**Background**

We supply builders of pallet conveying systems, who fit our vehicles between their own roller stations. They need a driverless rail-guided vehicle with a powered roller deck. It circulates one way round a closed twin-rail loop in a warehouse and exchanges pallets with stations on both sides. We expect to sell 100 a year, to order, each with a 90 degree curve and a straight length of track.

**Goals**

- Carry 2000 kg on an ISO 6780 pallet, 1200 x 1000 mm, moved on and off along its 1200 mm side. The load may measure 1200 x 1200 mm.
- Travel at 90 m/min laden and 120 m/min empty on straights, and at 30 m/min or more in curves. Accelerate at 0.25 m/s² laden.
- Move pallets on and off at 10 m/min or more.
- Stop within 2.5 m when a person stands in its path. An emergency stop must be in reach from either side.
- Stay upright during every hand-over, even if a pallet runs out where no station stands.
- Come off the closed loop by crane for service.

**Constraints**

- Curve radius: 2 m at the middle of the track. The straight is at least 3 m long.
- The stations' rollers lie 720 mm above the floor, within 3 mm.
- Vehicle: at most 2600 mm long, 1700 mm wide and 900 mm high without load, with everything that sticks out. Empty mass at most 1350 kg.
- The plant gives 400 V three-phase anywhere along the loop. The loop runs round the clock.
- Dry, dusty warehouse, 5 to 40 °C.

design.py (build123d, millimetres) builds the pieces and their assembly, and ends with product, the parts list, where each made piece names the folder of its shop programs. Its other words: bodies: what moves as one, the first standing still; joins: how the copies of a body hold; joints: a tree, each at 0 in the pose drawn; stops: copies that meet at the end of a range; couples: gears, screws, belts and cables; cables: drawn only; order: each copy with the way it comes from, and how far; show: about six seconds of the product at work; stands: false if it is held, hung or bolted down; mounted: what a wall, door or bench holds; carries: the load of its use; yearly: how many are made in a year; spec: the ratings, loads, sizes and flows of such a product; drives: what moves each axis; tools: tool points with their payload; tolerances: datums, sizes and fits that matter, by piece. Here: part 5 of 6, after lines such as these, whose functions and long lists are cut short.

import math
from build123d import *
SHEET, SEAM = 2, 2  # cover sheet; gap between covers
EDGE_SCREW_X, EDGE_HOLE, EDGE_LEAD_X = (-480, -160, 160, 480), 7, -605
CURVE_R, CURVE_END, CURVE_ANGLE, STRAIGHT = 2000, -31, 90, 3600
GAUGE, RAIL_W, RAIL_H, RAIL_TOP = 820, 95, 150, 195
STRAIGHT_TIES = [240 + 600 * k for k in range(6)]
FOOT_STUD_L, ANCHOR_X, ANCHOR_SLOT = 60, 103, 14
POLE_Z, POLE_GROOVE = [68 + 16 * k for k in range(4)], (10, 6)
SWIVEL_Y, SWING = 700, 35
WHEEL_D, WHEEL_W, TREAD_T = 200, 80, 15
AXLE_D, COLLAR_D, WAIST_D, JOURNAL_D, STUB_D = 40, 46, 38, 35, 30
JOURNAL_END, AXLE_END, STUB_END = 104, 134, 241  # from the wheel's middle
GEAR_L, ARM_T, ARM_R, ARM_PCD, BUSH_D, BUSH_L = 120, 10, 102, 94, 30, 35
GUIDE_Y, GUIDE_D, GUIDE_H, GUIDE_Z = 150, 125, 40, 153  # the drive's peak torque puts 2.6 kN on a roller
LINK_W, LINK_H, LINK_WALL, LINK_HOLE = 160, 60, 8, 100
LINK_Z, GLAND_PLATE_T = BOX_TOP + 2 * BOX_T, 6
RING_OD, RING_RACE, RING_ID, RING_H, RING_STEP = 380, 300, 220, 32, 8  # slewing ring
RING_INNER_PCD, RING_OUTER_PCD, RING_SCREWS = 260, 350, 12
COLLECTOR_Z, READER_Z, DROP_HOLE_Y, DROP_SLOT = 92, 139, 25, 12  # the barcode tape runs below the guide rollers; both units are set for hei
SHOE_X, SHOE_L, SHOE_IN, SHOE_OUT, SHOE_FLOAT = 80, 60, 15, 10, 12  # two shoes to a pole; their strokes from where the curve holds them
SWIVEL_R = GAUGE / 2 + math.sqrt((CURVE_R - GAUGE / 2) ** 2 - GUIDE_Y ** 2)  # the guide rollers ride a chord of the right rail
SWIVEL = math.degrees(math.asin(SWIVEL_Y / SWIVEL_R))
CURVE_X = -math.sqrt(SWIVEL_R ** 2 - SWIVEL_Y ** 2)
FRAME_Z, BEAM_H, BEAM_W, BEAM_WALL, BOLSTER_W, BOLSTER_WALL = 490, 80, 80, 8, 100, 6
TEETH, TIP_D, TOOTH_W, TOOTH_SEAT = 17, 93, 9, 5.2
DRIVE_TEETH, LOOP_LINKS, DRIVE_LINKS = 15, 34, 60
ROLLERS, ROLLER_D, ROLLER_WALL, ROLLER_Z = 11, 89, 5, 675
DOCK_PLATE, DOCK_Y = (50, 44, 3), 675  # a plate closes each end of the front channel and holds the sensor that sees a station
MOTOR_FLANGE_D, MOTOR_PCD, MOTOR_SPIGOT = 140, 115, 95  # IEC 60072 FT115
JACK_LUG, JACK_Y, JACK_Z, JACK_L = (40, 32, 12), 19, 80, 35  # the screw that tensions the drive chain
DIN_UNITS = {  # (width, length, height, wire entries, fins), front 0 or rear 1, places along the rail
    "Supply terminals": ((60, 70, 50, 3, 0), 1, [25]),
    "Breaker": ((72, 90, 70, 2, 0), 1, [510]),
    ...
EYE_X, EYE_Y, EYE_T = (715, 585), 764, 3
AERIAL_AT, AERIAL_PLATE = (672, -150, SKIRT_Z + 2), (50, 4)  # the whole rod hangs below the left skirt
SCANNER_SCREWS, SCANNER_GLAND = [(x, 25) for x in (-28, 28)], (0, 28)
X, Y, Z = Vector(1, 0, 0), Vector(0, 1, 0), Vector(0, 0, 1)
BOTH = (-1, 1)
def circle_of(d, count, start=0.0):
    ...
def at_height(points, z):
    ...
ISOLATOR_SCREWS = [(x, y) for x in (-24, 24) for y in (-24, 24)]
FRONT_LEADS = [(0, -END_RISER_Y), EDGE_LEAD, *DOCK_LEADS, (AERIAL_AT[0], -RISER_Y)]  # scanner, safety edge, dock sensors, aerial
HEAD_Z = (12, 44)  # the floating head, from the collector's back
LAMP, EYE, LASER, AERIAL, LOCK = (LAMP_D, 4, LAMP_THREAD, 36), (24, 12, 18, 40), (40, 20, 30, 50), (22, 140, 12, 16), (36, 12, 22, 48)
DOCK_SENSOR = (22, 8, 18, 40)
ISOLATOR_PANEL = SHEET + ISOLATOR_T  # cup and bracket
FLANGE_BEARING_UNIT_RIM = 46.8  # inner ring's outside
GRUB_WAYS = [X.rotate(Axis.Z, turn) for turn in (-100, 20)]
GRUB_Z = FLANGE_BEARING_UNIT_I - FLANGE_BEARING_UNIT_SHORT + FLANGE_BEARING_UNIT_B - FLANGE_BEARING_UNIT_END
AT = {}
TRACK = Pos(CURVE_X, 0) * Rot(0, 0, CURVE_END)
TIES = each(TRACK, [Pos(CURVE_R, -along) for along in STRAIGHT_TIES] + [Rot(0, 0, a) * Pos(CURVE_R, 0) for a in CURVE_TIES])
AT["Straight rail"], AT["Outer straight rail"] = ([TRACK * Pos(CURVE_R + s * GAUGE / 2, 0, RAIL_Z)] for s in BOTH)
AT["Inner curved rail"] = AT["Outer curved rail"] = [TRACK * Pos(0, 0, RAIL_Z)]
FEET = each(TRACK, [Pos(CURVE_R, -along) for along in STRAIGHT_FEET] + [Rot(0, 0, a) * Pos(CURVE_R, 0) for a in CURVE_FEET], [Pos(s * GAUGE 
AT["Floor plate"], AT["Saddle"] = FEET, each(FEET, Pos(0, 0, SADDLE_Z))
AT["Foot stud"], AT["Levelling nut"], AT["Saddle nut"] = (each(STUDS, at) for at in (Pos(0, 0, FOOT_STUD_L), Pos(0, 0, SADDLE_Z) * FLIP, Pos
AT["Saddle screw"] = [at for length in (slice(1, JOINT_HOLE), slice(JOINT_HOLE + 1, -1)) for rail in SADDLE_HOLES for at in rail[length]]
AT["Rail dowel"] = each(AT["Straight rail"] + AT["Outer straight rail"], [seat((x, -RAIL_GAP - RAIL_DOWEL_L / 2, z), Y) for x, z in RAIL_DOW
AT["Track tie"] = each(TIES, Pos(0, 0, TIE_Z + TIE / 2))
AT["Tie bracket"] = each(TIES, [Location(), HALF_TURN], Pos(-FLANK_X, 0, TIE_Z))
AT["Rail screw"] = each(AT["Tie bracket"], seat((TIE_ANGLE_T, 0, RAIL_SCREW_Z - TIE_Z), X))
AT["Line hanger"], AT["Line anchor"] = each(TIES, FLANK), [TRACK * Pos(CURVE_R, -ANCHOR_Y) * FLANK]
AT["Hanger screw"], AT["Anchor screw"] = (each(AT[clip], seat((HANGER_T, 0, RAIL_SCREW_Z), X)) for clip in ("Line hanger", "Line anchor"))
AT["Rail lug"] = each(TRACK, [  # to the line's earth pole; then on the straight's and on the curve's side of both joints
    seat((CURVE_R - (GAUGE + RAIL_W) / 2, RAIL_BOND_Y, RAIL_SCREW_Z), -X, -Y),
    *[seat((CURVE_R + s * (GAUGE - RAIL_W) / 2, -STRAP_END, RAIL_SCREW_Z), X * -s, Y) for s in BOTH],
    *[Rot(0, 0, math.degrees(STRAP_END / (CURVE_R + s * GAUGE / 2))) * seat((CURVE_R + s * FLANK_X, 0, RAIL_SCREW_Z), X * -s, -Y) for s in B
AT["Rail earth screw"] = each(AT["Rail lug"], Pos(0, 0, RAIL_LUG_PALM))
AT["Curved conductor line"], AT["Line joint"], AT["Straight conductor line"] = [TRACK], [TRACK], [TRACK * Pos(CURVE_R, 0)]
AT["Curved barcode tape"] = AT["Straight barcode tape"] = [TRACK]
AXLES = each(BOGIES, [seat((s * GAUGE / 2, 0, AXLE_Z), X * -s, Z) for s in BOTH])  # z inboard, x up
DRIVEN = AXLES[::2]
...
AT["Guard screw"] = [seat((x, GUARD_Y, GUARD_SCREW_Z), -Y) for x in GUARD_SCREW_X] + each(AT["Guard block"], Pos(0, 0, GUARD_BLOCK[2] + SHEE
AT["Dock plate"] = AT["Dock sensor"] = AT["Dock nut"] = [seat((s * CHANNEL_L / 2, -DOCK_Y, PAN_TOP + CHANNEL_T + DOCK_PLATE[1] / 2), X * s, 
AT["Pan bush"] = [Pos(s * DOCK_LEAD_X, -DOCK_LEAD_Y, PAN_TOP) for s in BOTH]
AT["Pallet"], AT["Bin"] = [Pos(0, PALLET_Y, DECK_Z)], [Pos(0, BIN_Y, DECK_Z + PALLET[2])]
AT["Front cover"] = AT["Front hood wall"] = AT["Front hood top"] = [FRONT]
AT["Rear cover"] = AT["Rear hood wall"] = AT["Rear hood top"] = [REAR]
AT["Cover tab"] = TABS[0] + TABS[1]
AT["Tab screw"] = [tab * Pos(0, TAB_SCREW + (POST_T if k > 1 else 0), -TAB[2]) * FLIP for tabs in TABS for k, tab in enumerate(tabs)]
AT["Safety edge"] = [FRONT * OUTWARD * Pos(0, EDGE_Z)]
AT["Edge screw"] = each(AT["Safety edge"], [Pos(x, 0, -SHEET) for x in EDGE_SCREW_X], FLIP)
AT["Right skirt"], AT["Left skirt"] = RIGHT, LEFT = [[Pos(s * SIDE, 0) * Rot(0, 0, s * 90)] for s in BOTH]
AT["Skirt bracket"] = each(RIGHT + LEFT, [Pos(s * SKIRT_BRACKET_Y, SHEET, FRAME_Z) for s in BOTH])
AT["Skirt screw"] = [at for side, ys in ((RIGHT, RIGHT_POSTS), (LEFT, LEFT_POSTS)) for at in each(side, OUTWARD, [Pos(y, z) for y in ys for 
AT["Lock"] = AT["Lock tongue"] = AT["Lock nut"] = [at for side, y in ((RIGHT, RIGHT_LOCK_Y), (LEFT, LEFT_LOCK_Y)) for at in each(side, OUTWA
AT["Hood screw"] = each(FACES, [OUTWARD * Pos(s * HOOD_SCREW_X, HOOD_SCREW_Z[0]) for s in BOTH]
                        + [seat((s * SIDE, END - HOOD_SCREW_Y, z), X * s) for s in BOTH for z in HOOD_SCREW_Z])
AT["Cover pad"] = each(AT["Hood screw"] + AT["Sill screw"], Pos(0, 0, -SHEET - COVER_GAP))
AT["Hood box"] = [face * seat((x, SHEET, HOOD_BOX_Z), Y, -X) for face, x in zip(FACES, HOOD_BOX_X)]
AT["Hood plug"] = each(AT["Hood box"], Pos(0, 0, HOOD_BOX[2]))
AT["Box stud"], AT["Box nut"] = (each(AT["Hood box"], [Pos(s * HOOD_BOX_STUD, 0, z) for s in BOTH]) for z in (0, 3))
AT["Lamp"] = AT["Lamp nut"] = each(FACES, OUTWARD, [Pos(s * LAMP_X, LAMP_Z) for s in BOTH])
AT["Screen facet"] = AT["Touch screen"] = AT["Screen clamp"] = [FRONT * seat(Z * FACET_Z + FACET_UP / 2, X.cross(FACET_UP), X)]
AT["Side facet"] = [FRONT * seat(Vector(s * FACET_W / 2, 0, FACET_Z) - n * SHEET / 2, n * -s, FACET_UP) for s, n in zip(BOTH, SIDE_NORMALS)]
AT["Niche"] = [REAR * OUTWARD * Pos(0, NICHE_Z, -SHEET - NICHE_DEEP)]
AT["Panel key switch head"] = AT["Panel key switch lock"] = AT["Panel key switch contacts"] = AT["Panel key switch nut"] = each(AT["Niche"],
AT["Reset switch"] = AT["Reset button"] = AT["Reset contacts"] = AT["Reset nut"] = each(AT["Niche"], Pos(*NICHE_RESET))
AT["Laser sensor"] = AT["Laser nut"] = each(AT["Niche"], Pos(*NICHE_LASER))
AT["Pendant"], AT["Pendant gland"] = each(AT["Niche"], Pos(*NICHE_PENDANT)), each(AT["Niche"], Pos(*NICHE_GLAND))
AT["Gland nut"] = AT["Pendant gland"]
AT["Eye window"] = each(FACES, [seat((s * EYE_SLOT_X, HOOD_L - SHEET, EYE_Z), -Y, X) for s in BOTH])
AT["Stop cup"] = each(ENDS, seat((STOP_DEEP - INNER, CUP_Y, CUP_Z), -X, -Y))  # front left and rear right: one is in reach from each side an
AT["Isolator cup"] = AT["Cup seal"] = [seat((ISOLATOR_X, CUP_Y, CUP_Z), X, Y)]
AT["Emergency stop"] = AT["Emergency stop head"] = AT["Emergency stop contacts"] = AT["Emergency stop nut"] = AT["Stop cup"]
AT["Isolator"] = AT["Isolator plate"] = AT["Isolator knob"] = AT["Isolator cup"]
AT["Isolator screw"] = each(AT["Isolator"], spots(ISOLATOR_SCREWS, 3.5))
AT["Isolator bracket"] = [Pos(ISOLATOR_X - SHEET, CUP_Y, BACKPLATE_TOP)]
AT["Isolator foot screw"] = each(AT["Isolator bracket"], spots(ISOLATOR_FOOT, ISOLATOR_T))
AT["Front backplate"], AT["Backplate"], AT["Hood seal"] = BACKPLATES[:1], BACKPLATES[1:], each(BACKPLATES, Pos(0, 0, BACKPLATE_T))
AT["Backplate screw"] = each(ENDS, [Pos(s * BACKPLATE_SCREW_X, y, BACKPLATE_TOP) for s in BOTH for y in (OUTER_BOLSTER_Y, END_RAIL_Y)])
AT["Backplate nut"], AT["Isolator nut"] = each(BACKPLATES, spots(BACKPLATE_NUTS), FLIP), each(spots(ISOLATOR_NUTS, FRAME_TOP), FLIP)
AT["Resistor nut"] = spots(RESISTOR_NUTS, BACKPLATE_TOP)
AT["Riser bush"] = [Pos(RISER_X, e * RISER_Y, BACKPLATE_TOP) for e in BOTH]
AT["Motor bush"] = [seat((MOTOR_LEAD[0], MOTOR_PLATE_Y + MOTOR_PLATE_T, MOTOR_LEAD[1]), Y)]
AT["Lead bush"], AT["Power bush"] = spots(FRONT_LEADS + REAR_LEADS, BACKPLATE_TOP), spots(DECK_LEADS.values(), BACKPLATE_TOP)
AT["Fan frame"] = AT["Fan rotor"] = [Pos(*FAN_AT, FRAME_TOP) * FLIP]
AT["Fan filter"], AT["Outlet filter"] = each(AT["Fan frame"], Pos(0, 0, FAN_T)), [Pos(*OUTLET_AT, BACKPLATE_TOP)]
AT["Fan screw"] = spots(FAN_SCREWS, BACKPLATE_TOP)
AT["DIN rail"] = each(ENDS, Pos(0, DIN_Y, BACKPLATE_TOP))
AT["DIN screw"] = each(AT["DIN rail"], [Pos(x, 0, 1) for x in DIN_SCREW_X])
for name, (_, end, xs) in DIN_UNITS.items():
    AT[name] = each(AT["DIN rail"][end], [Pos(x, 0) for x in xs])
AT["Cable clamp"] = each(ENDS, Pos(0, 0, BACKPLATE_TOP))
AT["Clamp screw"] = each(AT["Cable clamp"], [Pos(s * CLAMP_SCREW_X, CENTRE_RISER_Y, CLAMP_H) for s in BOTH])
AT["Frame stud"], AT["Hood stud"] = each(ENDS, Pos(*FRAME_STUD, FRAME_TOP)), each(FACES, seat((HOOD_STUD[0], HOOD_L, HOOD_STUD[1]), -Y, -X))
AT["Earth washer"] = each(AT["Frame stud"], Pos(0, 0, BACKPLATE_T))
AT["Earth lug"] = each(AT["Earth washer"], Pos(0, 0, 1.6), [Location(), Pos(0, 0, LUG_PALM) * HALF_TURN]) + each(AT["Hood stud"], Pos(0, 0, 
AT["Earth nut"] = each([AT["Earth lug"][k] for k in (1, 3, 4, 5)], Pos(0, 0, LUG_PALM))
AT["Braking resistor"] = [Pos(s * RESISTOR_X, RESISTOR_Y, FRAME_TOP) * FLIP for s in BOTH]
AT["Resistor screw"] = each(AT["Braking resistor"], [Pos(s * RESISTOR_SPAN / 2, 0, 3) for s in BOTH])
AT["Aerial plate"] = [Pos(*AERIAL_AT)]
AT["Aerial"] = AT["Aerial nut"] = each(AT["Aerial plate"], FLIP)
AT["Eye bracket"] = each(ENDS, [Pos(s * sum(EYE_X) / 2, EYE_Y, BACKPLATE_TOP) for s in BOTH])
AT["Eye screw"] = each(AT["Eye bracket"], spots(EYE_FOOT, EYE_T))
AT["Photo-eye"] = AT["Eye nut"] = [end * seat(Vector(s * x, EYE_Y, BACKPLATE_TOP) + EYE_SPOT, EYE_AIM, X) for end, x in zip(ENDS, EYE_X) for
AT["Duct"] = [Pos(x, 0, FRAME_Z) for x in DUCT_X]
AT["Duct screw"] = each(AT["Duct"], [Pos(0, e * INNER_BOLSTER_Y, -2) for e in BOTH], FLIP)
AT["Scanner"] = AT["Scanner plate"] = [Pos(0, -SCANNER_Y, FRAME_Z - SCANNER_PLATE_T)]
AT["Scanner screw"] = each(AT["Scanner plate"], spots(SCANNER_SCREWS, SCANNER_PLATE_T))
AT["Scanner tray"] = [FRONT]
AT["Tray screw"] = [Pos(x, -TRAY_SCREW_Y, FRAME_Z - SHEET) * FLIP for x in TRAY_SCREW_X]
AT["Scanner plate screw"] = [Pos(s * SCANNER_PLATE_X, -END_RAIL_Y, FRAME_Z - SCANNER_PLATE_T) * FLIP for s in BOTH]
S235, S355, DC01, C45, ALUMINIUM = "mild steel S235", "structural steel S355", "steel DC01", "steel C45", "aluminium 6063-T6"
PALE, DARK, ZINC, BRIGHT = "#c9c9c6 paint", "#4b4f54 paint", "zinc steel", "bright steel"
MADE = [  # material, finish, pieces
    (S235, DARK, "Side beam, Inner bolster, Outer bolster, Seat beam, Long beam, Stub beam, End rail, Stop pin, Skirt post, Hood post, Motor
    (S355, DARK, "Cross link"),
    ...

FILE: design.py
# Every screw and stud is set with medium thread lock, but for those in plastic units, which have a dry nylon patch.
STANDARD = {
    "ISO4762 M5x20": "Clamp screw", "ISO4762 M6x12": "Tab screw, Scanner plate screw, Rail earth screw, Bogie earth screw",
    "ISO4762 M8x16": "Rail screw, Bracket screw, Channel screw", "ISO4762 M8x20": "Hanger screw, Anchor screw, Arm screw", "ISO4762 M8x25": "Motor screw, Slide screw",
    "ISO4762 M12x25": "Box screw", "ISO4762 M12x35": "Inner ring screw, Axle screw", "ISO4762 M12x50": "Outer ring screw, Torque screw",
    "ISO7380 M4x16": "Isolator screw", "ISO7380 M5x10": "DIN screw, Resistor screw, Eye screw, Guard screw, Isolator foot screw", "ISO7380 M5x12": "Edge screw",
    "ISO7380 M6x10": "Pan screw, Skirt screw, Backplate screw, Duct screw, Tray screw, Case screw", "ISO7380 M6x12": "Scanner screw, Hood screw, Sill screw",
    "ISO7380 M6x16": "Wiper screw, Unit screw", "ISO4017 M10x25": "Saddle screw, Washer screw", "ISO4017 M12x25": "Flange unit bolt", "TAPPING 5.5x13": "Fan screw",
    "ISO4026 M6x12": "Sprocket set screw", "ISO4026 M8x8": "Bearing set screw", f"ISO4026 M8x{JACK_L}": "Jack screw", f"ROD M12x{FOOT_STUD_L}": "Foot stud",
    "ISO4032 M8": "Jack nut", "ISO4032 M12": "Levelling nut, Saddle nut", "CLINCH M5": "Backplate nut, Resistor nut, Isolator nut", "STUD M6x12": "Hood stud",
    "ISO7089 M6": "Earth washer", "ISO7089 M8": "Slide washer", "ISO10642 M10x35": "Hook screw",
}
PITCH = {4: 0.7, 5: 0.8, 6: 1, 8: 1.25, 12: 1.75}


def threads(d, points, way, long, male=False, pitch=None):
    return [{"male": male, "d": d, "pitch": pitch or PITCH[d], "from": list(p), "to": list(Vector(p) + way * long)} for p in points]


def bought(name, material, finish, grams, tapped=None, **words):
    return {"bought": name, "material": material, "finish": finish, "grams": grams, **({"threads": tapped} if tapped else {}), **words}


def panel_unit(unit, nut, name, finish, grams, thread, pitch, long, panel, nut_high, material="PA6"):
    """A unit that a nut holds in a panel hole."""
    return {unit: bought(name, material, finish, grams, threads(thread, [(0, 0, 0)], -Z, long, True, pitch)),
            nut: bought(name, material, "grey plastic", round(thread / 5), threads(thread, [(0, 0, -panel)], -Z, nut_high, False, pitch))}


FLANGE_UNIT = "piloted flanged bearing unit UCFC207, shaft 35, pilot 90, bolt circle 110"
WHEEL = "drive wheel 200 x 80, polyurethane hot-cast on an iron core, bore 40 H7 with keyway, 1300 kg at 7 km/h"
SLEWING_RING = "four-point ball slewing bearing 380 x 220 x 40, sealed, without teeth"
ROLLER_BEARING = "deep groove ball bearing 6305-2RS, 25 x 62 x 17"
GUIDE_ROLLER = "guide roller 125 x 40, cast polyurethane on two ball bearings 6204, 400 kg"
TRAVEL_DRIVE = "helical-bevel gear motor, three-phase induction, 400 V 1.5 kW, 10:1, 95 N m, hollow shaft 30, with encoder and spring brake 10 N m with hand release"
DECK_DRIVE = "helical gear motor, three-phase induction, 400 V 0.75 kW, 29:1, 140 N m, with encoder and spring brake 10 N m"
COLLECTOR = "sprung current collector, 4 poles with two shoes each, floating head, 400 V 40 A"
HOOD_CONNECTOR = "junction box with a keyed, latching plug, 40 ways with leading earth and Ethernet, 24 V 4 A"
FAN = "axial fan 80 x 80 x 25 with a clip-on filter, mat G4, 24 V 2 W, 30 m3/h through the mats"
EMERGENCY_STOP = "emergency stop button 22 mm, 40 mm head, twist release, 2 NC"
KEY_SWITCH = "panel key switch 22 mm, 3 positions, maintained, 2 NO"
RESET = "industrial push button 22 mm, momentary, flush, 1 NO"
ISOLATOR = "main switch 400 V 32 A, 3 poles, for a panel, plate 64 x 64"
QUARTER_LOCK = "quarter-turn lock 22 mm, square 8, grip 50"
TOUCH_SCREEN = "touch screen 10 inch, 24 V 12 W, with clamp frame"
MOTOR_BLUE, UNIT_GREY, UNIT_DARK = "#5d7486 paint", "#b9bcbe plastic", "#33373b plastic"
PIECES = {name: {"folder": name.lower().replace(" ", "_"), "material": material, "finish": finish} for material, finish, names in MADE for name in names.split(", ")}
PIECES |= {name: {"bought": size, **({"finish": ZINC} if "ISO7380" in size else {})} for size, names in STANDARD.items() for name in names.split(", ")}
PIECES |= {name: PIECES[name] | {"finish": "blackened steel"} for name in ("Hood screw", "Sill screw", "Guard screw")}
PIECES |= {
    "Box dowel": bought("hardened dowel pin 8 m6 x 24, steel, ISO 8734", "bearing steel 100Cr6", BRIGHT, 9),
    "Rail dowel": bought("hardened dowel pin 8 m6 x 40, steel, ISO 8734", "bearing steel 100Cr6", BRIGHT, 16),
    "Wheel core": bought(WHEEL, "cast iron", DARK, 7200),
    "Wheel tread": bought(WHEEL, "cast polyurethane 92 Shore A", "#b5651d plastic", 800),
    **{bolt: bought(f"hex flange bolt M12 x {long}, class 8.8, zinc plated, DIN 6921", "steel, class 8.8", ZINC, grams, threads(12, [(0, 0, -3.5)], -Z, long - 3.5, True))
       for bolt, long, grams in (("Spindle screw", 25, 46), ("Guide screw", 35, 53))},
    "Roller bearing outer ring": bought(ROLLER_BEARING, "bearing steel 100Cr6", BRIGHT, 165),
    "Roller bearing inner ring": bought(ROLLER_BEARING, "bearing steel 100Cr6", BRIGHT, 65),
    "Wheel key": bought("parallel key DIN6885 A 12 x 8 x 50, steel C45", C45, BRIGHT, 36),
    "Stub key": bought("parallel key DIN6885 A 8 x 7 x 50, steel C45", C45, BRIGHT, 21),
    "Drive key": bought("parallel key DIN6885 A 8 x 7 x 50, steel C45", C45, BRIGHT, 21),
    "Flange unit housing": bought(FLANGE_UNIT, "cast iron", "green paint", 1150),
    "Flange unit outer ring": bought(FLANGE_UNIT, "bearing steel 100Cr6", BRIGHT, 260),
    "Flange unit inner ring": bought(FLANGE_UNIT, "bearing steel 100Cr6", BRIGHT, 220,
                                     [t for way in GRUB_WAYS for t in threads(8, [way * FLANGE_BEARING_UNIT_RIM / 2 + Z * GRUB_Z], -way, (FLANGE_BEARING_UNIT_RIM - JOURNAL_D) / 2)]),
    "Slewing inner ring": bought(SLEWING_RING, "alloy steel 42CrMo4", BRIGHT, 8000, threads(12, at_height(circle_of(RING_INNER_PCD, RING_SCREWS, 15), 0), Z, RING_H)),
    "Slewing outer ring": bought(SLEWING_RING, "alloy steel 42CrMo4", BRIGHT, 9700),
    "Guide roller": bought(GUIDE_ROLLER, "polyurethane on steel", "#2b2b2b plastic", 1100),
    "Guide roller inner ring": bought(GUIDE_ROLLER, "bearing steel 100Cr6", BRIGHT, 80),
    "Torque bush": bought("rubber-metal bush 30 x 12 x 35", "steel and rubber", "black rubber", 75),
    "Travel gearmotor": bought(TRAVEL_DRIVE, "cast iron", MOTOR_BLUE, 38000, threads(8, at_height(circle_of(ARM_PCD, 4, 45), 5 - GEAR_L / 2), Z, 14)),
    "Travel gearmotor shaft": bought(TRAVEL_DRIVE, C45, BRIGHT, 2000),
    "Deck gearmotor": bought(DECK_DRIVE, "cast iron", MOTOR_BLUE, 24000, threads(8, at_height(circle_of(MOTOR_PCD, 4, 45), 0), -Z, 14)),
    "Deck gearmotor shaft": bought(DECK_DRIVE, C45, BRIGHT, 1200),
    "Drive sprocket": bought("sprocket 10B-1, 15 teeth, bore 30, keyway 8", C45, "blackened steel", 780,
                             [t for way in (X, Y) for t in threads(6, [way * 28.5 + Z * 15], -way, 13.5)]),
    **{loop: bought(f"roller chain 10B-1, simplex, {LOOP_LINKS} pitches", C45, "blackened steel", 15 * LOOP_LINKS) for loop in ("Chain loop", "End chain loop")},
    "Drive chain": bought(f"roller chain 10B-1, simplex, {DRIVE_LINKS} pitches", C45, "blackened steel", 15 * DRIVE_LINKS),
    "Collector": bought(COLLECTOR, "PA6-GF30", UNIT_DARK, 160, threads(6, [(s * DROP_HOLE_Y, 0, 0) for s in BOTH], Z, HEAD_Z[0])),
    "Collector cap": bought(COLLECTOR, "PA6", UNIT_GREY, 1),
    "Collector head": bought(COLLECTOR, "PA6-GF30", UNIT_DARK, 260),
    "Collector shoes": bought(COLLECTOR, "copper graphite", UNIT_DARK, 110),
    "Barcode reader": bought("barcode positioning sensor 24 V 4 W", "aluminium", "#b3261e paint", 580, threads(6, [(s * DROP_HOLE_Y, 0, 0) for s in BOTH], Z, 14)),
    "Scanner": bought("safety laser scanner 24 V 4 W, 275 degrees, protective field 3 m, warning field 10 m", "aluminium", "#1c1c1e plastic", 670, threads(6, at_height(SCANNER_SCREWS, 0), -Z, 12)),
    "Safety edge": bought("pressure-sensitive safety edge 24 x 40 on an aluminium carrier", "EPDM on aluminium", "black rubber", 1100,
                          threads(5, [(x, 0, 0) for x in EDGE_SCREW_X], Z, 15)),
    **panel_unit("Lamp", "Lamp nut", "LED signal lamp 100 mm, green, 24 V 3 W", "#19e6a8 plastic", 160, LAMP[2], 2, LAMP[3], SHEET, 8, "PC"),
    **panel_unit("Photo-eye", "Eye nut", "photoelectric sensor M18 with background suppression, 400 mm, 24 V 1 W", UNIT_DARK, 40, EYE[2], 1, EYE[3], EYE_T, 4),
    **panel_unit("Dock sensor", "Dock nut", "retro-reflective safety light sensor M18, polarised, 24 V 1 W", UNIT_DARK, 40, DOCK_SENSOR[2], 1, DOCK_SENSOR[3], DOCK_PLATE[2], 4),
    **panel_unit("Pendant gland", "Gland nut", "nylon cable gland M16 x 1.5 with lock nut, cable 5 to 10", "grey plastic", 6.4, 16, 1.5, 7, SHEET, 4),
    "Pendant": bought("enabling pendant 24 V, with a three-position switch, two jog buttons, a stop button, a magnet and 3 m of spiral cable", "PA6", "#d9b413 plastic", 260),
    **panel_unit("Laser sensor", "Laser nut", "laser distance sensor M30, 24 V 3 W", UNIT_DARK, 130, LASER[2], 1.5, LASER[3], SHEET, 5),
    **panel_unit("Aerial", "Aerial nut", "WLAN rod antenna 2.4 and 5 GHz, M12", UNIT_DARK, 60, AERIAL[2], 1, AERIAL[3], AERIAL_PLATE[1], 4),
    **panel_unit("Lock", "Lock nut", QUARTER_LOCK, "chrome", 110, LOCK[2], 1.5, LOCK[3], SHEET, 3, "zinc"),
    "Lock tongue": bought(QUARTER_LOCK, S235, ZINC, 40),
    "Emergency stop": bought(EMERGENCY_STOP, "pa6", "black plastic", 14, threads(22, [(0, 0, -0.5)], -Z, 12.5, True, 1.5)),
    "Emergency stop nut": bought(EMERGENCY_STOP, "pa6", "grey plastic", 4, threads(22, [(0, 0, -SHEET)], -Z, 6, False, 1.5)),
    "Emergency stop head": bought(EMERGENCY_STOP, "pa6", "#7a1512 plastic", 14),
    "Emergency stop contacts": bought(EMERGENCY_STOP, "pa6", "grey plastic", 28),
    "Panel key switch head": bought(KEY_SWITCH, "pa6", "black plastic", 12, threads(22, [(0, 0, -SHEET)], -Z, 14, True, 1.5)),
    "Panel key switch nut": bought(KEY_SWITCH, "pa6", "grey plastic", 2.5, threads(22, [(0, 0, -SHEET)], -Z, 5, False, 1.5)),
    "Panel key switch lock": bought(KEY_SWITCH, "zinc alloy", "chrome", 24),
    "Panel key switch contacts": bought(KEY_SWITCH, "pa6", "grey plastic", 31),
    "Reset switch": bought(RESET, "pa66", "black plastic", 12, threads(22, [(0, 0, -1)], -Z, 13, True, 1.5)),
    "Reset nut": bought(RESET, "pa66", "grey plastic", 3, threads(22, [(0, 0, -SHEET)], -Z, 5, False, 1.5)),
    "Reset button": bought(RESET, "pc", "blue plastic", 2.5),
    "Reset contacts": bought(RESET, "pa66", "grey plastic", 19),
    "Isolator": bought(ISOLATOR, "pa6", "black plastic", 144, threads(4, at_height(ISOLATOR_SCREWS, -ISOLATOR_PANEL), -Z, 12)),
    "Isolator plate": bought(ISOLATOR, "abs", "grey plastic", 20),
    "Isolator knob": bought(ISOLATOR, "pa6", "#8f1d1a plastic", 40),
    "Touch screen": bought(TOUCH_SCREEN, "PC-ABS", "#4a4541 plastic", 1100),
    "Screen clamp": bought(TOUCH_SCREEN, "PC-ABS", "black plastic", 120),
    "DIN rail": bought("DIN rail 35 x 7.5, EN 60715", S235, ZINC, 390),
    "Supply terminals": bought("covered terminal block, 3 poles and earth, 400 V 40 A", "PA6", UNIT_GREY, 160),
    "Breaker": bought("circuit breaker with earth leakage trip, 4 poles, 400 V 16 A", "PA6", UNIT_GREY, 480),
    "Contactor": bought("contactor 3 poles with a mirror contact, 400 V 18 A, coil 24 V 5 W", "PA6", UNIT_GREY, 490),
    "Distribution block": bought("distribution terminal block, 3 poles and earth, 400 V 40 A", "PA6", UNIT_GREY, 300),
    "Deck inverter": bought("inverter drive 400 V 0.75 kW, with safe torque off, 24 V input, encoder input, brake output and fan", "PC-ABS", UNIT_DARK, 1200),
    "Travel inverter": bought("inverter drive 400 V 1.5 kW, with safe torque off, 24 V input, encoder input, brake output and fan", "PC-ABS", UNIT_DARK, 1900),
    "Power supply": bought("DIN rail power supply 400 V to 24 V 10 A, with fuse", "aluminium", "aluminium", 980),
    "Rear terminals": bought("terminal block, 48 ways on two levels, 24 V 10 A, with branch fuses 4 A", "PA6", UNIT_GREY, 260),
    "Front terminals": bought("terminal block, 48 ways on two levels, 24 V 10 A", "PA6", UNIT_GREY, 260),
    "Safety relay": bought("configurable safety relay 24 V 8 W, 32 inputs for stop buttons, scanner, 8k2 edge, mode key, enabling switch, dock sensors, "
                           "overhang eyes, reset and feedback, 4 safe outputs with delay", "PA6", "yellow plastic", 780),
    "Stop relay": bought("safety relay with force-guided contacts, 6 NO and 1 NC, 24 V 3 W", "PA6", "yellow plastic", 300),
    "Deck relay": bought("safety relay with force-guided contacts, 3 NO and 1 NC, 24 V 2 W", "PA6", "yellow plastic", 190),
    "Hood box": bought(HOOD_CONNECTOR, "PA6", UNIT_GREY, 240),
    "Hood plug": bought(HOOD_CONNECTOR, "PA6", UNIT_DARK, 90),
    "Fan frame": bought(FAN, "PBT-GF30", "black plastic", 43.5),
    "Fan rotor": bought(FAN, "PBT-GF30", "black plastic", 30),
    "Fan filter": bought(FAN, "filter foam in a PP frame", "black plastic", 18),
    "Outlet filter": bought("snap-in outlet filter 80, mat G4, for a wall of 3", "filter foam in a PP frame", "black plastic", 20),
    "Hood seal": bought("self-adhesive EPDM sponge seal strip 18 x 6, closed cell, 3.7 m", "foam", "black rubber", 70),
    "Cup seal": bought("self-adhesive EPDM sponge seal strip 10 x 6, closed cell, 0.35 m", "foam", "black rubber", 4),
    "Cover pad": bought("self-adhesive rubber washer 20 x 6.6 x 2", "rubber EPDM", "black rubber", 0.7),
    "PLC": bought("PLC controller 24 V 12 W, with Ethernet", "PC-ABS", UNIT_DARK, 550),
    "Ethernet switch": bought("Ethernet switch, 8 ports, 24 V 4 W", "PC-ABS", UNIT_DARK, 320),
    "Radio client": bought("WLAN client 24 V 6 W", "PC-ABS", UNIT_DARK, 380),
    "Braking resistor": bought("braking resistor 200 ohm 200 W in an aluminium case, with thermal cut-out", "aluminium", "aluminium", 620),
    "Cable clamp": bought("split cable clamp with sealing grommets, for four cables, IP54", "PA6", "black plastic", 70),
    "Duct": bought("cable duct 40 x 40", "PVC", "grey plastic", 480),
    "Cable gland": bought("nylon cable gland M16 x 1.5 for a tapped wall, cable 5 to 10", "pa6", "grey plastic", 6.4, threads(16, [(0, 0, 0)], -Z, 7, True, 1.5)),
    "Riser bush": bought("snap-in membrane grommet plate, oval, 130 x 70, for a wall of 3, IP54", "TPE", "black plastic", 24),
    "Lead bush": bought("snap-in membrane grommet 16, cable 4 to 6, for a wall of 3", "TPE", "black plastic", 1),
    "Power bush": bought("snap-in membrane grommet 20, cable 7 to 10, for a wall of 3", "TPE", "black plastic", 2),
    "Pan bush": bought("snap-in membrane grommet 12, cable 4 to 6, for a wall of 2", "TPE", "black plastic", 1),
    "Motor bush": bought("snap-in cable grommet 40, for a wall of 12", "LDPE", "black plastic", 5),
    "Link bush": bought(f"snap-in cable grommet 100, for a wall of {LINK_WALL}", "LDPE", "black plastic", 9),
    "Beam plug": bought("ribbed plug for tube 80 x 40", "LDPE", "black plastic", 18),
    "Link plug": bought("ribbed plug for tube 160 x 60", "LDPE", "black plastic", 52),
    "Wiper sleeve": bought("aluminium round spacer M6 x 5, plain, outside 10", "aluminium", "aluminium", 0.6),
    **{stud: bought("weld stud M6 x 16, ISO 13918 PT, steel 4.8, copper plated", S235, "copper plated steel", 3, threads(6, [(0, 0, 2)], Z, 14, True))
       for stud in ("Frame stud", "Box stud")},
    **{lug: bought("bare ring terminal 6 mm2, M6", "copper, tinned", "tin", 2.1) for lug in ("Earth lug", "Bogie lug")},
    "Rail lug": bought("bare ring terminal 16 mm2, M6", "copper, tinned", "tin", 4.9),
    **{nut: bought("serrated flange nut M6, class 8, zinc plated, DIN 6923", "steel, class 8", ZINC, 3.8, threads(6, [(0, 0, 0)], Z, 6)) for nut in ("Earth nut", "Box nut")},
    "Line hanger": bought("snap-in hanger clip for a four-pole conductor line", "PA6", "#3a2a26 plastic", 70),
    "Line anchor": bought("fixed-point clamp clip for a four-pole conductor line", "PA6", "#3a2a26 plastic", 140),
    "Line joint": bought("snap-on joint connector for a four-pole conductor line, 400 V 60 A", "PA6 with copper splices", "#c8401c plastic", 180),
    "Curved conductor line": bought("conductor line, 4 poles, 400 V 60 A, curved", "PVC with copper bars", "#c8401c plastic", 4200),
    "Straight conductor line": bought("conductor line, 4 poles, 400 V 60 A, straight", "PVC with copper bars", "#c8401c plastic", 5400),
    "Curved barcode tape": bought("self-adhesive barcode positioning tape, 25 high, cut to the curve", "polyester film", "white plastic", 27),
    "Straight barcode tape": bought("self-adhesive barcode positioning tape, 25 high, cut to the straight", "polyester film", "white plastic", 25),
    "Pallet": bought("steel pallet 1200 x 1000", S235, "#c4c6c4 paint", 48000, prop=True),
    "Bin": bought("steel bin 1000 x 900 x 800", S235, "#4d2e24 paint", 95000, prop=True),
}

# ---------------------------------------------------------------- bodies, joins and joints

def copies(names, share=0, of=1):
    """The copies of these pieces, or one or several of so many equal shares of each piece's copies."""
    shares = [share] if isinstance(share, int) else share
    return [f"{name}-{k + 1}" for name in names.split(", ") for k in range(len(AT[name])) if k * of // len(AT[name]) in shares]


def place_of(copy):
    name, number = copy.rsplit("-", 1)
    return AT[name][int(number) - 1]


def point(at, x=0.0, y=0.0, z=0.0):
    return [round(v, 3) for v in (at * Pos(x, y, z)).position]


def axis(at, way=Z):
    return [round(v, 6) for v in (at * Pos(way)).position - at.position]


def join(names, to, how, count=1):
    """Each copy with the nearest of the others."""
    return [[a, b, how] for a in copies(names) for b in sorted(copies(to), key=lambda b: (place_of(a).position - place_of(b).position).length)[:count]]


def shared(name, others, how):
    """The copies of a piece, in equal shares, with these others."""
    return [[a, b, how] for k, b in enumerate(others) for a in copies(name, k, len(others))]


def hinge(name, on, at, **words):
    return {"name": name, "type": "hinge", "on": on, "moves": name, "at": point(at), "axis": axis(at), **words}


BOGIE_NAMES = ["front bogie", "rear bogie"]
WHEELS = ["front driven wheel", "front idler wheel", "rear driven wheel", "rear idler wheel"]
GUIDES = [f"guide roller {k + 1}" for k in range(len(GUIDE_PINS))]
HOOKS = [f"lift hook {k + 1}" for k in range(len(INBOARD))]
STOP_BUTTONS = ["front stop button", "rear stop button"]
DECK_ROLLERS = [f"deck roller {k + 1}" for k in range(ROLLERS)]
LOCKS = [f"skirt lock {k + 1}" for k in range(len(AT["Lock"]))]
POLES = [f"collector pole {k + 1}" for k in range(len(POLE_Z))]
STRAIGHT_SHARE, CURVE_SHARE = (range(len(STRAIGHT_TIES)), len(TIES)), (range(len(STRAIGHT_TIES), len(TIES)), len(TIES))
TRACK_PIECES = ("Straight rail, Outer straight rail, Inner curved rail, Outer curved rail, Floor plate, Foot stud, Levelling nut, Saddle, Saddle nut, Saddle screw, Track tie, Tie bracket, "
                "Rail screw, Rail dowel, Line hanger, Hanger screw, Line anchor, Anchor screw, Curved conductor line, Straight conductor line, Line joint, "
                "Rail lug, Rail earth screw, Curved barcode tape, Straight barcode tape")
BOGIE_PIECES = ("Cross link, Ring plate, Link pad, Torque lug, Box top, Box cheek, Roller carrier, Box dowel, Box screw, Flange unit housing, Flange unit outer ring, "
                "Flange unit bolt, Travel gearmotor, Torque arm, Arm screw, Torque bush, Torque screw, Eccentric bush, Guide roller inner ring, Guide washer, "
                "Guide screw, Rail wiper, Wiper sleeve, Wiper strip, Wiper screw, Slewing inner ring, Inner ring screw, Bracket screw, Unit screw, Gland plate, "
                "Cable gland, Link plug, Link bush, Bogie lug, Bogie earth screw, Washer screw, Hook screw")
BODIES = {
    "track": copies(TRACK_PIECES),
    "front bogie": copies(BOGIE_PIECES, 0, 2) + copies("Reader bracket, Barcode reader"),
    "rear bogie": copies(BOGIE_PIECES, 1, 2) + copies("Collector bracket, Collector, Collector cap"),
    **{wheel: copies("Wheel core, Wheel tread, Wheel key, Flange unit inner ring, Bearing set screw", k, 4)
       + copies("Idler axle" if k % 2 else "Driven axle, Stub key, Travel gearmotor shaft, Axle washer, Axle screw", k // 2, 2) for k, wheel in enumerate(WHEELS)},
    **{guide: [copy] for guide, copy in zip(GUIDES, copies("Guide roller"))},
    **{hook: [copy] for hook, copy in zip(HOOKS, copies("Lift hook"))},
    **{roller: copies("Roller tube, Roller cap, Twin sprocket, Roller bearing outer ring", k, ROLLERS)
       + ([] if k % 2 else copies("Guide flange", k // 2, ROLLERS // 2 + 1)) for k, roller in enumerate(DECK_ROLLERS)},
    **{lock: [copy] for lock, copy in zip(LOCKS, copies("Lock tongue"))},
    "deck drive": copies("Deck gearmotor shaft, Drive key, Drive sprocket, Sprocket set screw"),
    "collector head": copies("Collector head"),
    **{pole: [copy] for pole, copy in zip(POLES, copies("Collector shoes"))},
    "fan": copies("Fan rotor"),
    **{button: [copy] for button, copy in zip(STOP_BUTTONS, copies("Emergency stop head"))},
    "isolator knob": copies("Isolator knob"),
    "key": copies("Panel key switch lock"),
    "reset button": copies("Reset button"),
    "load": copies("Pallet, Bin"),
}
BODIES["frame"] = [copy for copy in copies(", ".join(AT)) if not any(copy in body for body in BODIES.values())]

PLATES = copies("Front backplate, Backplate")
JOINS = [
    *join("Inner bolster, Outer bolster", "Side beam", "weld", 2), *join("Seat beam", "Inner bolster", "weld"), *join("Seat beam, Stub beam", "Outer bolster", "weld"),
    *join("Long beam", "Inner bolster", "weld", 2), *join("Stub beam", "End rail", "weld"), *join("Ring seat", "Seat beam", "weld", 2),
    *join("Ring seat", "Inner bolster", "weld"), *join("Ring seat, Stop pin, Lifting lug", "Outer bolster", "weld"), *join("Skirt post, Hood post, Motor plate", "Side beam", "weld"),
    *join("Motor plate", "Seat beam", "weld"), *join("Stop buffer", "Stop pin", "glue"), *join("Jack lug", "Motor plate", "weld"), *join("Aerial plate", "Side beam", "weld"),
    *join("Bumper strut", "Outer bolster", "weld"), *join("Bumper strut", "Bumper bar", "weld"), *join("Tie bracket", "Track tie", "weld"),
    *shared("Beam plug", copies("Side beam, End rail"), "press"), *join("Link plug", "Cross link", "press"), *join("Guard comb, Guard block, Dock plate", "Deck channel", "weld"),
    *shared("Backplate nut", PLATES, "press"), *shared("Resistor nut, Isolator nut", PLATES[1:], "press"), *shared("Riser bush", PLATES, "snap"),
    *[[bush, PLATES[k >= len(FRONT_LEADS)], "snap"] for k, bush in enumerate(copies("Lead bush"))], *shared("Power bush, Outlet filter", PLATES[1:], "snap"),
    *shared("Hood seal", PLATES, "glue"), *join("Cup seal", "Isolator cup", "glue"), *join("Eye window", "Front hood top, Rear hood top", "glue"),
    *join("Link bush", "Cross link", "snap"), *join("Pan bush", "Deck pan", "snap"), *join("Pendant", "Niche", "magnet"),
    ["Motor bush-1", "Motor plate-1", "snap"], *join("Case post", "Motor plate", "weld"),
    *join("Frame stud", "Seat beam", "weld"), *join("Hood stud", "Front hood top, Rear hood top", "press"), *join("Box stud", "Front hood wall, Rear hood wall", "weld"),
    *join("Ring plate, Link pad, Torque lug, Gland plate", "Cross link", "weld"), *join("Box cheek", "Box top", "weld"), *join("Roller carrier", "Box cheek", "weld", 2),
    *join("Box dowel", "Box top", "press"), *join("Rail dowel", "Straight rail, Outer straight rail", "press"), *join("Torque bush", "Torque arm", "press"),
    *join("Wheel core", "Driven axle, Idler axle", "press"),
    *join("Roller cap, Twin sprocket, Guide flange", "Roller tube", "weld"), *join("Roller bearing outer ring", "Roller cap, Twin sprocket", "press"),
    *join("Cover tab", "Front cover, Rear cover", "weld"), *join("Skirt bracket", "Right skirt, Left skirt", "weld"), *join("Cover pad", "Hood post, End rail", "glue"),
    *join("Front hood top, Screen facet, Side facet", "Front hood wall", "weld"), *join("Screen facet, Side facet", "Front hood top", "weld"),
    *join("Rear hood top, Niche", "Rear hood wall", "weld"), *join("Stop cup", "Front hood wall, Rear hood wall", "weld"), *join(", ".join(DIN_UNITS), "DIN rail", "snap"),
    *[[hanger, f"{line} conductor line-1", "snap"] for line, share in (("Straight", STRAIGHT_SHARE), ("Curved", CURVE_SHARE)) for hanger in copies("Line hanger", *share)],
    *join("Line anchor", "Straight conductor line", "snap"), *join("Line joint", "Straight conductor line, Curved conductor line", "snap", 2),
    *join("Curved barcode tape", "Outer curved rail", "glue"), *join("Straight barcode tape", "Outer straight rail", "glue"),
    ["Bin-1", "Pallet-1", "rests"],
]

LIFT, TRAVEL, DECK_TRAVEL = 200, (-46, 30), 530  # off the rails; degrees round the curve; the load's way toward a station
SHOES_IN = {pole: SHOE_IN for pole in POLES}
HOOKS_OUT = {hook: 180 for hook in HOOKS}
LIFTED = SHOES_IN | HOOKS_OUT | {"travel.slide": LIFT}
SWING_RANGE = [round(SWIVEL - SWING, 2), round(SWIVEL + SWING, 2)]
JOINTS = [
    # Travel is endless round the loop: this range keeps the rear bogie on the curve that is drawn. The slide is a crane's lift, for which the shoes are drawn in and the hooks turned out
    {"name": "travel", "type": "turn-slide", "on": "track", "moves": "rear bogie", "at": [CURVE_X, 0, RAIL_TOP], "axis": [0, 0, 1],
     "range": {"turn": list(TRAVEL), "slide": [0, LIFT]}, "lifts_off": True, "comes_out": True, "after": SHOES_IN | HOOKS_OUT},
    # The rails set both swivels; they reach their stops only when the vehicle is lifted.
    hinge("rear swivel", "rear bogie", AT["Slewing inner ring"][1], moves="frame", range=SWING_RANGE, after=LIFTED),
    hinge("front swivel", "frame", AT["Slewing inner ring"][0], moves="front bogie", range=SWING_RANGE, after=LIFTED),
    *[hinge(wheel, BOGIE_NAMES[k // 2], AXLES[k]) for k, wheel in enumerate(WHEELS)],
    *[hinge(guide, BOGIE_NAMES[k // 8], AT["Guide roller"][k]) for k, guide in enumerate(GUIDES)],
    # Its screw clamps each hook; it is slackened and turned only to take the vehicle off the track.
    *[hinge(hook, BOGIE_NAMES[k // 4], AT["Lift hook"][k], holds_by=copies("Hook screw, Lift hook", k, len(HOOKS))) for k, hook in enumerate(HOOKS)],
    hinge("deck drive", "frame", AT["Deck gearmotor"][0]),
    *[hinge(roller, "frame", at) for roller, at in zip(DECK_ROLLERS, SPINDLES)],
    # The pallet runs right off on to a station on either side; without one it stays level within this range
    {"name": "load", "type": "slide", "on": "frame", "moves": "load", "at": point(AT["Pallet"][0]), "axis": [1, 0, 0], "range": [-DECK_TRAVEL, DECK_TRAVEL], "loose": True},
    # The head follows the line in height. Each pole has its own springs: the line holds it where it is drawn, and 7 further in on a straight.
    {"name": "collector head", "type": "slide", "on": "rear bogie", "moves": "collector head", "at": point(AT["Collector"][0]), "axis": [0, 0, 1],
     "range": [-SHOE_FLOAT, SHOE_FLOAT], "after": SHOES_IN, "holds_by": copies("Collector, Collector head")},
    *[{"name": pole, "type": "slide", "on": "collector head", "moves": pole, "at": point(place_of(shoes)), "axis": axis(place_of(shoes), -Z),
       "range": [-SHOE_OUT, SHOE_IN], "after": LIFTED, "holds_by": ["Collector head-1", shoes]} for pole, shoes in zip(POLES, copies("Collector shoes"))],
    hinge("fan", "frame", AT["Fan rotor"][0]),
    *[{"name": button, "type": "slide", "on": "frame", "moves": button, "at": point(AT["Stop cup"][k]), "axis": axis(AT["Stop cup"][k], -Z),
       "range": [0, 5], "holds_by": copies("Emergency stop, Emergency stop head", k, 2)} for k, button in enumerate(STOP_BUTTONS)],
    {"name": "reset button", "type": "slide", "on": "frame", "moves": "reset button", "at": point(AT["Reset switch"][0]), "axis": axis(AT["Reset switch"][0], -Z),
     "range": [0, 4], "holds_by": copies("Reset switch, Reset button")},
    hinge("key", "frame", AT["Panel key switch lock"][0], range=[-45, 45], holds_by=copies("Panel key switch head, Panel key switch lock")),
    hinge("isolator knob", "frame", AT["Isolator"][0], range=[-60, 0], holds_by=copies("Isolator, Isolator knob")),
    *[hinge(lock, "frame", at, range=[0, 90], holds_by=copies("Lock, Lock tongue", k, len(LOCKS))) for k, (lock, at) in enumerate(zip(LOCKS, AT["Lock"]))],
]
STOPS = [{"joint": joint, "at": end, "between": [f"Cross link-{k + 1}", f"Stop buffer-{2 * k + 1 + (side + k) % 2}"]}
         for k, joint in enumerate(("front swivel", "rear swivel")) for side, end in enumerate(SWING_RANGE)]
LOOP_COPIES = ["End chain loop-1", *copies("Chain loop"), "End chain loop-2"]
COUPLES = [
    *[{"follows": wheel, "drive": "travel.turn", "ratio": round((GAUGE / 2 + (1 if k % 2 else -1) * SWIVEL_R) * 2 / WHEEL_D, 2), "friction": True,
       "between": [f"Wheel tread-{k + 1}", f"{'Outer' if k % 2 else 'Inner'} curved rail-1"]} for k, wheel in enumerate(WHEELS)],
    {"follows": DECK_ROLLERS[-1], "drive": "deck drive", "between": [f"Twin sprocket-{ROLLERS}", "Drive sprocket-1"], "belt": "Drive chain-1"},
    *[{"follows": DECK_ROLLERS[k - 1], "drive": DECK_ROLLERS[k], "between": [f"Twin sprocket-{k}", f"Twin sprocket-{k + 1}"], "belt": LOOP_COPIES[k - 1], "ratio": 1}
      for k in range(ROLLERS - 1, 0, -1)],
]


# ---------------------------------------------------------------- order of assembly

def put(names, way=Z, travel=60, share=0, of=1):
    """Steps that bring copies in along their own way; those that come the same way, and the parts of one unit, share a step."""
    steps = {}
    for unit in zip(*[copies(name, share, of) for name in names.split(", ")]):
        steps.setdefault(tuple(axis(place_of(unit[0]), way)), []).extend(unit)
    return [{"put": these, "from": list(direction), "travel": travel} for direction, these in steps.items()]


def group(name, steps, way, travel):
    """Built aside, then brought in."""
    return [{"group": name, "steps": steps}, {"put": [f"@{name}"], "from": list(way), "travel": travel}]


def first(name, share=0, of=1):
    return [{"put": copies(name, share, of)}]


def guide_steps(n):
    """On the bench: an outboard roller gets a plain screw under its washer, an inboard one a hook."""
    guide, end = (n, len(GUIDES)), (n // 2, len(HOOKS))
    screwed = put("Lift hook", Z, 20, *end) + put("Hook screw", Z, 50, *end) if n in INBOARD else put("Washer screw", Z, 40, *end)
    return first("Eccentric bush", *guide) + put("Guide roller, Guide roller inner ring", -Z, 45, *guide) + put("Guide washer", Z, 20, *guide) + screwed


def wheel_box_steps(k):
    box, shaft = (k, 4), ("Idler axle" if k % 2 else "Driven axle", k // 2, 2)
    guides = [step for n in range(4 * k, 4 * k + 4) for step in group(f"guide {n + 1}", guide_steps(n), -Z, 90)] + put("Guide screw", Z, 50, *box)
    wheelset = first(*shaft) + put("Wheel key", Z, 20, *box) + put("Wheel core, Wheel tread", Z, STUB_END + WHEEL_W, *box)  # pressed on the bench
    return [*first("Box top", *box), *put("Box cheek", -Y, 40, *box), *put("Roller carrier", -Z, 40, *box), *put("Box dowel", Z, 30, *box),
            *group(f"wheelset {k + 1}", wheelset, -Z, 220), *put("Flange unit housing, Flange unit outer ring, Flange unit inner ring", Z, 200, *box),
            *put("Flange unit bolt", Z, 40, *box), *put("Bearing set screw", Z, 15, *box), *guides,
            *put("Rail wiper", Z, 20, *box), *put("Wiper sleeve", Z, 20, *box), *put("Wiper strip", Z, 20, *box), *put("Wiper screw", Z, 20, *box)]


def bogie_steps(k):
    bogie, inboard = (k, 2), axis(DRIVEN[k])
    arm = group(f"arm {k + 1}", first("Torque arm", *bogie) + put("Torque bush", Z, 40, *bogie), axis(DRIVEN[k], -Z), 40)
    gearmotor = first("Travel gearmotor, Travel gearmotor shaft", *bogie) + arm + put("Arm screw", Z, 30, *bogie)  # the arm is screwed on at the bench
    return [{"group": f"box {2 * k + 1}", "steps": wheel_box_steps(2 * k)}, {"put": [f"@box {2 * k + 1}"]}, *put("Stub key", Z, 20, *bogie),
            *group(f"gearmotor {k + 1}", gearmotor, inboard, 130), *put("Axle washer", Z, 20, *bogie), *put("Axle screw", Z, 50, *bogie),
            *group(f"link {k + 1}", first("Cross link", *bogie) + put("Ring plate", Z, 30, *bogie) + put("Link pad", -Z, 30, *bogie) + put("Torque lug", -Y, 30, *bogie)
                   + put("Gland plate", Z, 20, *bogie) + put("Cable gland", Z, 20, *bogie) + put("Link plug", Z, 20, *bogie) + put("Link bush", Z, 20, *bogie)
                   + put("Bogie lug", Z, 30, *bogie) + put("Bogie earth screw", Z, 30, *bogie), Z, 80),
            *group(f"box {2 * k + 2}", wheel_box_steps(2 * k + 1), -Z, 60), *put("Box screw", Z, 40, *bogie), *put("Torque screw", Z, 55, *bogie)]


def hanging_steps(unit, bracket, k):
    steps = first(bracket) + [{"put": copies(unit), "from": axis(place_of(copies(unit)[0])), "travel": 40}] + put("Unit screw", Z, 20, k, 2)
    return group(bracket.lower(), steps, axis(AT[bracket][0], X), 110) + put("Bracket screw", Z, 25, k, 2)


def roller_steps(k):
    roller, front, rear = (k, ROLLERS), (2 * k, 2 * ROLLERS), (2 * k + 1, 2 * ROLLERS)
    flanges, bearing = [] if k % 2 else put("Guide flange", Z, 200, k // 2, ROLLERS // 2 + 1), "Roller bearing outer ring, Roller bearing inner ring"
    return [*first("Roller tube", *roller), *flanges, *put("Roller cap", Z, 30, *roller), *put("Twin sprocket", Z, 30, *roller),
            *group(f"spindle {k + 1}", first("Roller spindle", *roller) + put("Distance tube", Z, 1420, *roller) + put(bearing, Z, 30, *rear), Y, 1420),
            *put(bearing, Z, 30, *front),
            *put("Roller spacer", Z, 20, *roller), *put("Spindle screw", Z, 40, *roller)]


def panel_steps(unit, nut, share=0, of=1):
    return put(unit, Z, 70, share, of) + put(nut, -Z, 60, share, of)


def skirt_steps(k, name):
    steps = first(name) + put("Skirt bracket", Y, 20, k, 2) + panel_steps("Lock", "Lock nut", k, 2)
    return group(name.lower(), steps, X * BOTH[k], 90) + [{"put": copies("Lock tongue", k, 2), "path": [[0, 0, -250], [BOTH[k] * 120, 0, 0]]}]


def backplate_steps(k):
    plate = (k, 2)
    units = [step for name, (_, end, _) in DIN_UNITS.items() if end == k for step in put(name, Z, 30)]
    bushes = put("Lead bush", Z, 20, [n for n in range(len(AT["Lead bush"])) if (n >= len(FRONT_LEADS)) == k], len(AT["Lead bush"]))
    own = [*put("Power bush", Z, 20), *put("Outlet filter", Z, 20), *put("Resistor nut", Z, 10), *put("Braking resistor", Z, 20), *put("Resistor screw", Z, 20),
           *put("Fan frame, Fan rotor, Fan filter", Z, 20), *put("Fan screw", Z, 20), *put("Isolator nut", Z, 10),
           *group("isolator", ISOLATOR_STEPS, Z, 20), *put("Isolator foot screw", Z, 20)] if k else []
    return [{"put": [PLATES[k]]}, *put("Backplate nut", Z, 10, *plate), *put("Hood seal", Z, 20, *plate), *put("Riser bush", Z, 20, *plate), *bushes, *own,
            *put("DIN rail", Z, 20, *plate), *put("DIN screw", Z, 20, *plate), *units,
            *put("Cable clamp", Z, 20, *plate), *put("Clamp screw", Z, 25, *plate),
            *put("Eye bracket", Z, 20, *plate), *put("Eye screw", Z, 20, *plate), *panel_steps("Photo-eye", "Eye nut", *plate)]


def hood_wiring_steps(k):
    hood = (k, 2)
    return [*put("Stop cup", -Z, 60, *hood), *put("Hood stud", -Z, 20, *hood), *put("Box stud", Z, 20, *hood), *put("Eye window", Z, 20, *hood),
            *put("Earth lug", Z, 20, 4 + k, 6), *put("Earth nut", Z, 20, 2 + k, 4), *put("Hood box, Hood plug", Z, 20, *hood), *put("Box nut", Z, 20, *hood),
            *panel_steps("Lamp", "Lamp nut", *hood), *panel_steps("Emergency stop, Emergency stop head", "Emergency stop nut", *hood),
            *put("Emergency stop contacts", -Z, 30, *hood)]


def length_steps(thirds, ties):
    """A length of track gets its saddles, ties, hangers and feet on trestles; a third of the feet are the straight's."""
    feet = [k for k in range(len(FEET)) if 3 * k // len(FEET) in thirds]
    foot = lambda *k: first("Floor plate", *k) + put("Foot stud", Z, 20, *k) + put("Levelling nut", -Z, 50, *k)
    return [*put("Saddle", -Z, 30, thirds, 3), *put("Saddle screw", Z, 30, thirds, 3),
            *[step for k in ties[0] for step in group(f"tie {k + 1}", first("Track tie", k, len(TIES)) + put("Tie bracket", -Z, 20, k, len(TIES)), Z, 160)],
            *put("Rail screw", Z, 25, *ties), *put("Line hanger", X, 30, *ties), *put("Hanger screw", Z, 110, *ties),
            *[step for k in feet for step in group(f"foot {k + 1}", foot(k, len(FEET)), -Z, 40)], *put("Saddle nut", Z, 25, thirds, 3)]


def lug_steps(*lugs):
    return put("Rail lug", Z, 20, lugs, len(AT["Rail lug"])) + put("Rail earth screw", Z, 20, lugs, len(AT["Rail lug"]))


CURVE_STEPS = [*first("Inner curved rail"), *put("Outer curved rail", Z, 160), *lug_steps(3, 4), *length_steps((1, 2), CURVE_SHARE)]
STRAIGHT_STEPS = [*first("Straight rail"), *put("Outer straight rail", Z, 160), *put("Rail dowel", Z, 30), *lug_steps(0, 1, 2),
                  *put("Line anchor", X, 30), *put("Anchor screw", Z, 110), *length_steps((0,), STRAIGHT_SHARE)]
ISOLATOR_STEPS = [*first("Isolator bracket"), *put("Isolator", -Z), *put("Isolator cup"), *put("Isolator plate"), *put("Isolator screw"), *put("Isolator knob"),
                  *put("Cup seal")]
FRAME_STEPS = [
    *first("Side beam"), *put("Inner bolster"), *put("Outer bolster"), *put("Motor plate", Y, 330), *put("Seat beam", Z, 100), *put("Long beam", Z, 100),
    *put("Ring seat"), *put("Stub beam", Z, 100), *put("End rail", -Y), *put("Stop pin", -Z), *put("Skirt post"), *put("Hood post", Y, 100),
    *put("Jack lug", -Y, 20), *put("Case post", Z, 20), *put("Bumper strut", -Y, 30), *put("Bumper bar", Z, 20), *put("Aerial plate", -X, 20), *put("Frame stud", Z, 20),
    *put("Lifting lug", Y, 20), *put("Cover pad", Z, 10, 3, 4), *put("Stop buffer", -Z), *put("Beam plug", Z, 20), *put("Motor bush", Z, 20), *panel_steps("Aerial", "Aerial nut"),
    *put("Duct", -Z), *put("Duct screw"),
    *group("deck gearmotor", first("Deck gearmotor, Deck gearmotor shaft") + put("Drive key", Z, 20) + put("Motor slide", Z, 70) + put("Motor screw", Z, 30), -Y, 80),
    *put("Slide washer", Z, 20), *put("Slide screw", Z, 30),
    *put("Jack screw", Z, 40), *put("Jack nut", Z, 20), *put("Drive sprocket", -Z, 60), *put("Sprocket set screw", Z, 20),
    *group("scanner", first("Scanner") + put("Scanner plate", Z, 20) + put("Scanner screw", Z, 20), -Z, 60), *put("Scanner plate screw", Z, 25),
    {"put": copies("Scanner tray"), "path": [[0, 0, -90], [0, -200, 0]]}, *put("Tray screw", Z, 20),
]
FRONT_HOOD_STEPS = [
    *first("Front hood wall"), *put("Front hood top", Z, 230), *put("Screen facet"), *put("Side facet", Z, 30), *put("Touch screen"), *put("Screen clamp", -Z, 45),
    *hood_wiring_steps(0),
]
REAR_HOOD_STEPS = [
    *first("Rear hood wall"), *put("Rear hood top", Z, 230), *put("Niche", -Z), *hood_wiring_steps(1),
    *panel_steps("Panel key switch head, Panel key switch lock", "Panel key switch nut"), *put("Panel key switch contacts", -Z, 30),
    *panel_steps("Reset switch, Reset button", "Reset nut"), *put("Reset contacts", -Z, 30),
    *panel_steps("Laser sensor", "Laser nut"), *panel_steps("Pendant gland", "Gland nut"), *put("Pendant", Z, 70),
]
FRONT_CHANNEL_STEPS = [*first("Deck channel", 0, 2), *put("Guard comb", Y, 100, (0, 1), 3), *put("Dock plate", Z, 20), *panel_steps("Dock sensor", "Dock nut")]
REAR_CHANNEL_STEPS = [*first("Deck channel", 1, 2), *put("Guard comb", Z, 20, 2, 3), *put("Guard block", Z, 20)]
CHASSIS_STEPS = [  # the frame lies on its back while rings and bogies are screwed to it
    {"group": "frame", "steps": FRAME_STEPS}, {"put": ["@frame"]}, *put("Slewing inner ring, Slewing outer ring", -Z, 120), *put("Outer ring screw"),
    *group("front bogie", bogie_steps(0) + hanging_steps("Barcode reader", "Reader bracket", 0), -Z, 300), *group("rear bogie", bogie_steps(1), -Z, 300),
    *put("Inner ring screw", Z, 70),
]

ORDER = [
    # Each length of track is set down on its own feet and slid on to the dowels; the feet are levelled and anchored last.
    {"group": "curve", "steps": CURVE_STEPS}, {"put": ["@curve"]}, *group("straight", STRAIGHT_STEPS, axis(TRACK, -Y), 60),
    *group("curved line", first("Curved conductor line") + put("Line joint", X, 40), axis(TRACK, -(X + Y).normalized()), 60), *put("Straight conductor line", -X),
    *put("Curved barcode tape", (X + Y).normalized()), *put("Straight barcode tape", X),
    # The chassis is run on at the open end of the track, where its hooks enter the grooves; on a closed loop it is lowered with the hooks turned out.
    {"group": "chassis", "steps": CHASSIS_STEPS},
    {"put": ["@chassis"], "turn": {"at": [CURVE_X, 0, RAIL_TOP], "axis": [0, 0, 1], "angle": CURVE_ANGLE + 5}, "from": [0, 0, 1], "travel": LIFT},
    *hanging_steps("Collector, Collector cap, Collector head, Collector shoes", "Collector bracket", 1),
    *put("Deck pan", Z, 100), *put("Pan screw", Z, 20), *put("Sill screw", Z, 20), *put("Pan bush", Z, 20),
    *group("front channel", FRONT_CHANNEL_STEPS, Z, 60), *group("rear channel", REAR_CHANNEL_STEPS, Z, 60), *put("Channel screw", Z, 30),
    *[step for k, name in enumerate(DECK_ROLLERS) for step in group(name, roller_steps(k), Z, 120)],
    *[{"put": [chain], "in_place": "threaded"} for chain in copies("Chain loop, End chain loop, Drive chain")],  # each is closed by a joining link
    *put("Chain guard", Z, 160), *put("Guard screw", Z, 20),
    {"put": copies("Chain case"), "path": [[0, 120, 0], axis(AT["Chain case"][0], Y * 340)]}, *put("Case screw", Z, 20),
    *group("front backplate", backplate_steps(0), Z, 180), *group("rear backplate", backplate_steps(1), Z, 180), *put("Backplate screw", Z, 20),
    *put("Cover pad", Z, 10, (0, 1, 2), 4),
    *put("Earth washer", Z, 20), *[step for k in range(4) for step in put("Earth lug", Z, 20, k, 6)], *put("Earth nut", Z, 20, 0, 2),
    *group("front cover", first("Front cover") + put("Cover tab", Y, 20, 0, 2) + put("Safety edge", Z, 20) + put("Edge screw", Z, 20), -Y, 720),
    *group("rear cover", first("Rear cover") + put("Cover tab", Y, 20, 1, 2), Y, 720),
    *[step for k in range(len(AT["Tab screw"])) for step in put("Tab screw", Z, 200, k, len(AT["Tab screw"]))],
    *skirt_steps(0, "Right skirt"), *skirt_steps(1, "Left skirt"), *put("Skirt screw", Z, 20),
    # Each hood is plugged in while it hangs over its cabinet.
    *group("front hood", FRONT_HOOD_STEPS, Z, 280), *group("rear hood", REAR_HOOD_STEPS, Z, 280), *put("Hood screw", Z, 20),
    *put("Pallet", Z, 100), *put("Bin"),
]


# ---------------------------------------------------------------- show

def bogie_on_track(way):
    """Swivel and heading of a bogie whose guide rollers grip the right rail, so far along it from the curve's front end."""
    r = CURVE_R - GAUGE / 2
    half = r * math.asin(GUIDE_Y / r)
    a, b = (X.rotate(Axis.Z, math.degrees(s / r)) * r if s > 0 else Vector(r, s) for s in (way - half, way + half))
    out = (b - a).normalized().cross(Z)
    return (a + b) / 2 + out * GAUGE / 2, math.degrees(math.atan2(out.Y, out.X))


def pose(turn):
    """The two swivels as the rails set them, when the rear bogie has gone so far round the curve."""
    near = math.radians(SWIVEL + turn - CURVE_END) * (CURVE_R - GAUGE / 2)
    (rear, rear_heading), far = bogie_on_track(near), near - 3 * SWIVEL_Y
    for _ in range(30):
        way = (near + far) / 2
        front, front_heading = bogie_on_track(way)
        near, far = (way, far) if (rear - front).length < 2 * SWIVEL_Y else (near, way)
    heading = math.degrees(math.atan2(front.X - rear.X, rear.Y - front.Y))
    return {"travel.turn": turn, "rear swivel": round(heading - rear_heading + SWIVEL, 3), "front swivel": round(front_heading - heading + SWIVEL, 3)}


RUN = [-4, *range(-7, TRAVEL[0], -3), TRAVEL[0]]


def transfer(way):
    return {"load": way, "deck drive": round(math.degrees(way / (ROLLER_D / 2)) * TEETH / DRIVE_TEETH)}


SHOW = [
    {"light": True, "seconds": 0.3}, *[{"move": pose(turn), "seconds": 0.18, "steady": True} for turn in RUN],
    {"move": transfer(DECK_TRAVEL), "seconds": 1.5}, {"move": transfer(0), "seconds": 1.5},
]


# ---------------------------------------------------------------- cables

MAINS, MOTOR_CABLE, FEEDBACK, CONTROL, ETHERNET, EARTH = "black rubber", "orange plastic", "#2f7d3b plastic", "grey plastic", "#3aa0a0 plastic", "#a8b820 plastic"
BEND = 3.6  # radius, in diameters
RING_WAY_Z, DUCT_WAY_Z, LINK_WAY_Z = 537, FRAME_Z - 24, LINK_Z + LINK_H / 2


def on(body, at, *corners):
    return [(body, (at * Pos(corner)).position) for corner in corners]


def lead(copy, spot, way, out):
    """Straight out of a unit."""
    return on("frame", place_of(copy), spot, Vector(spot) + way * out)
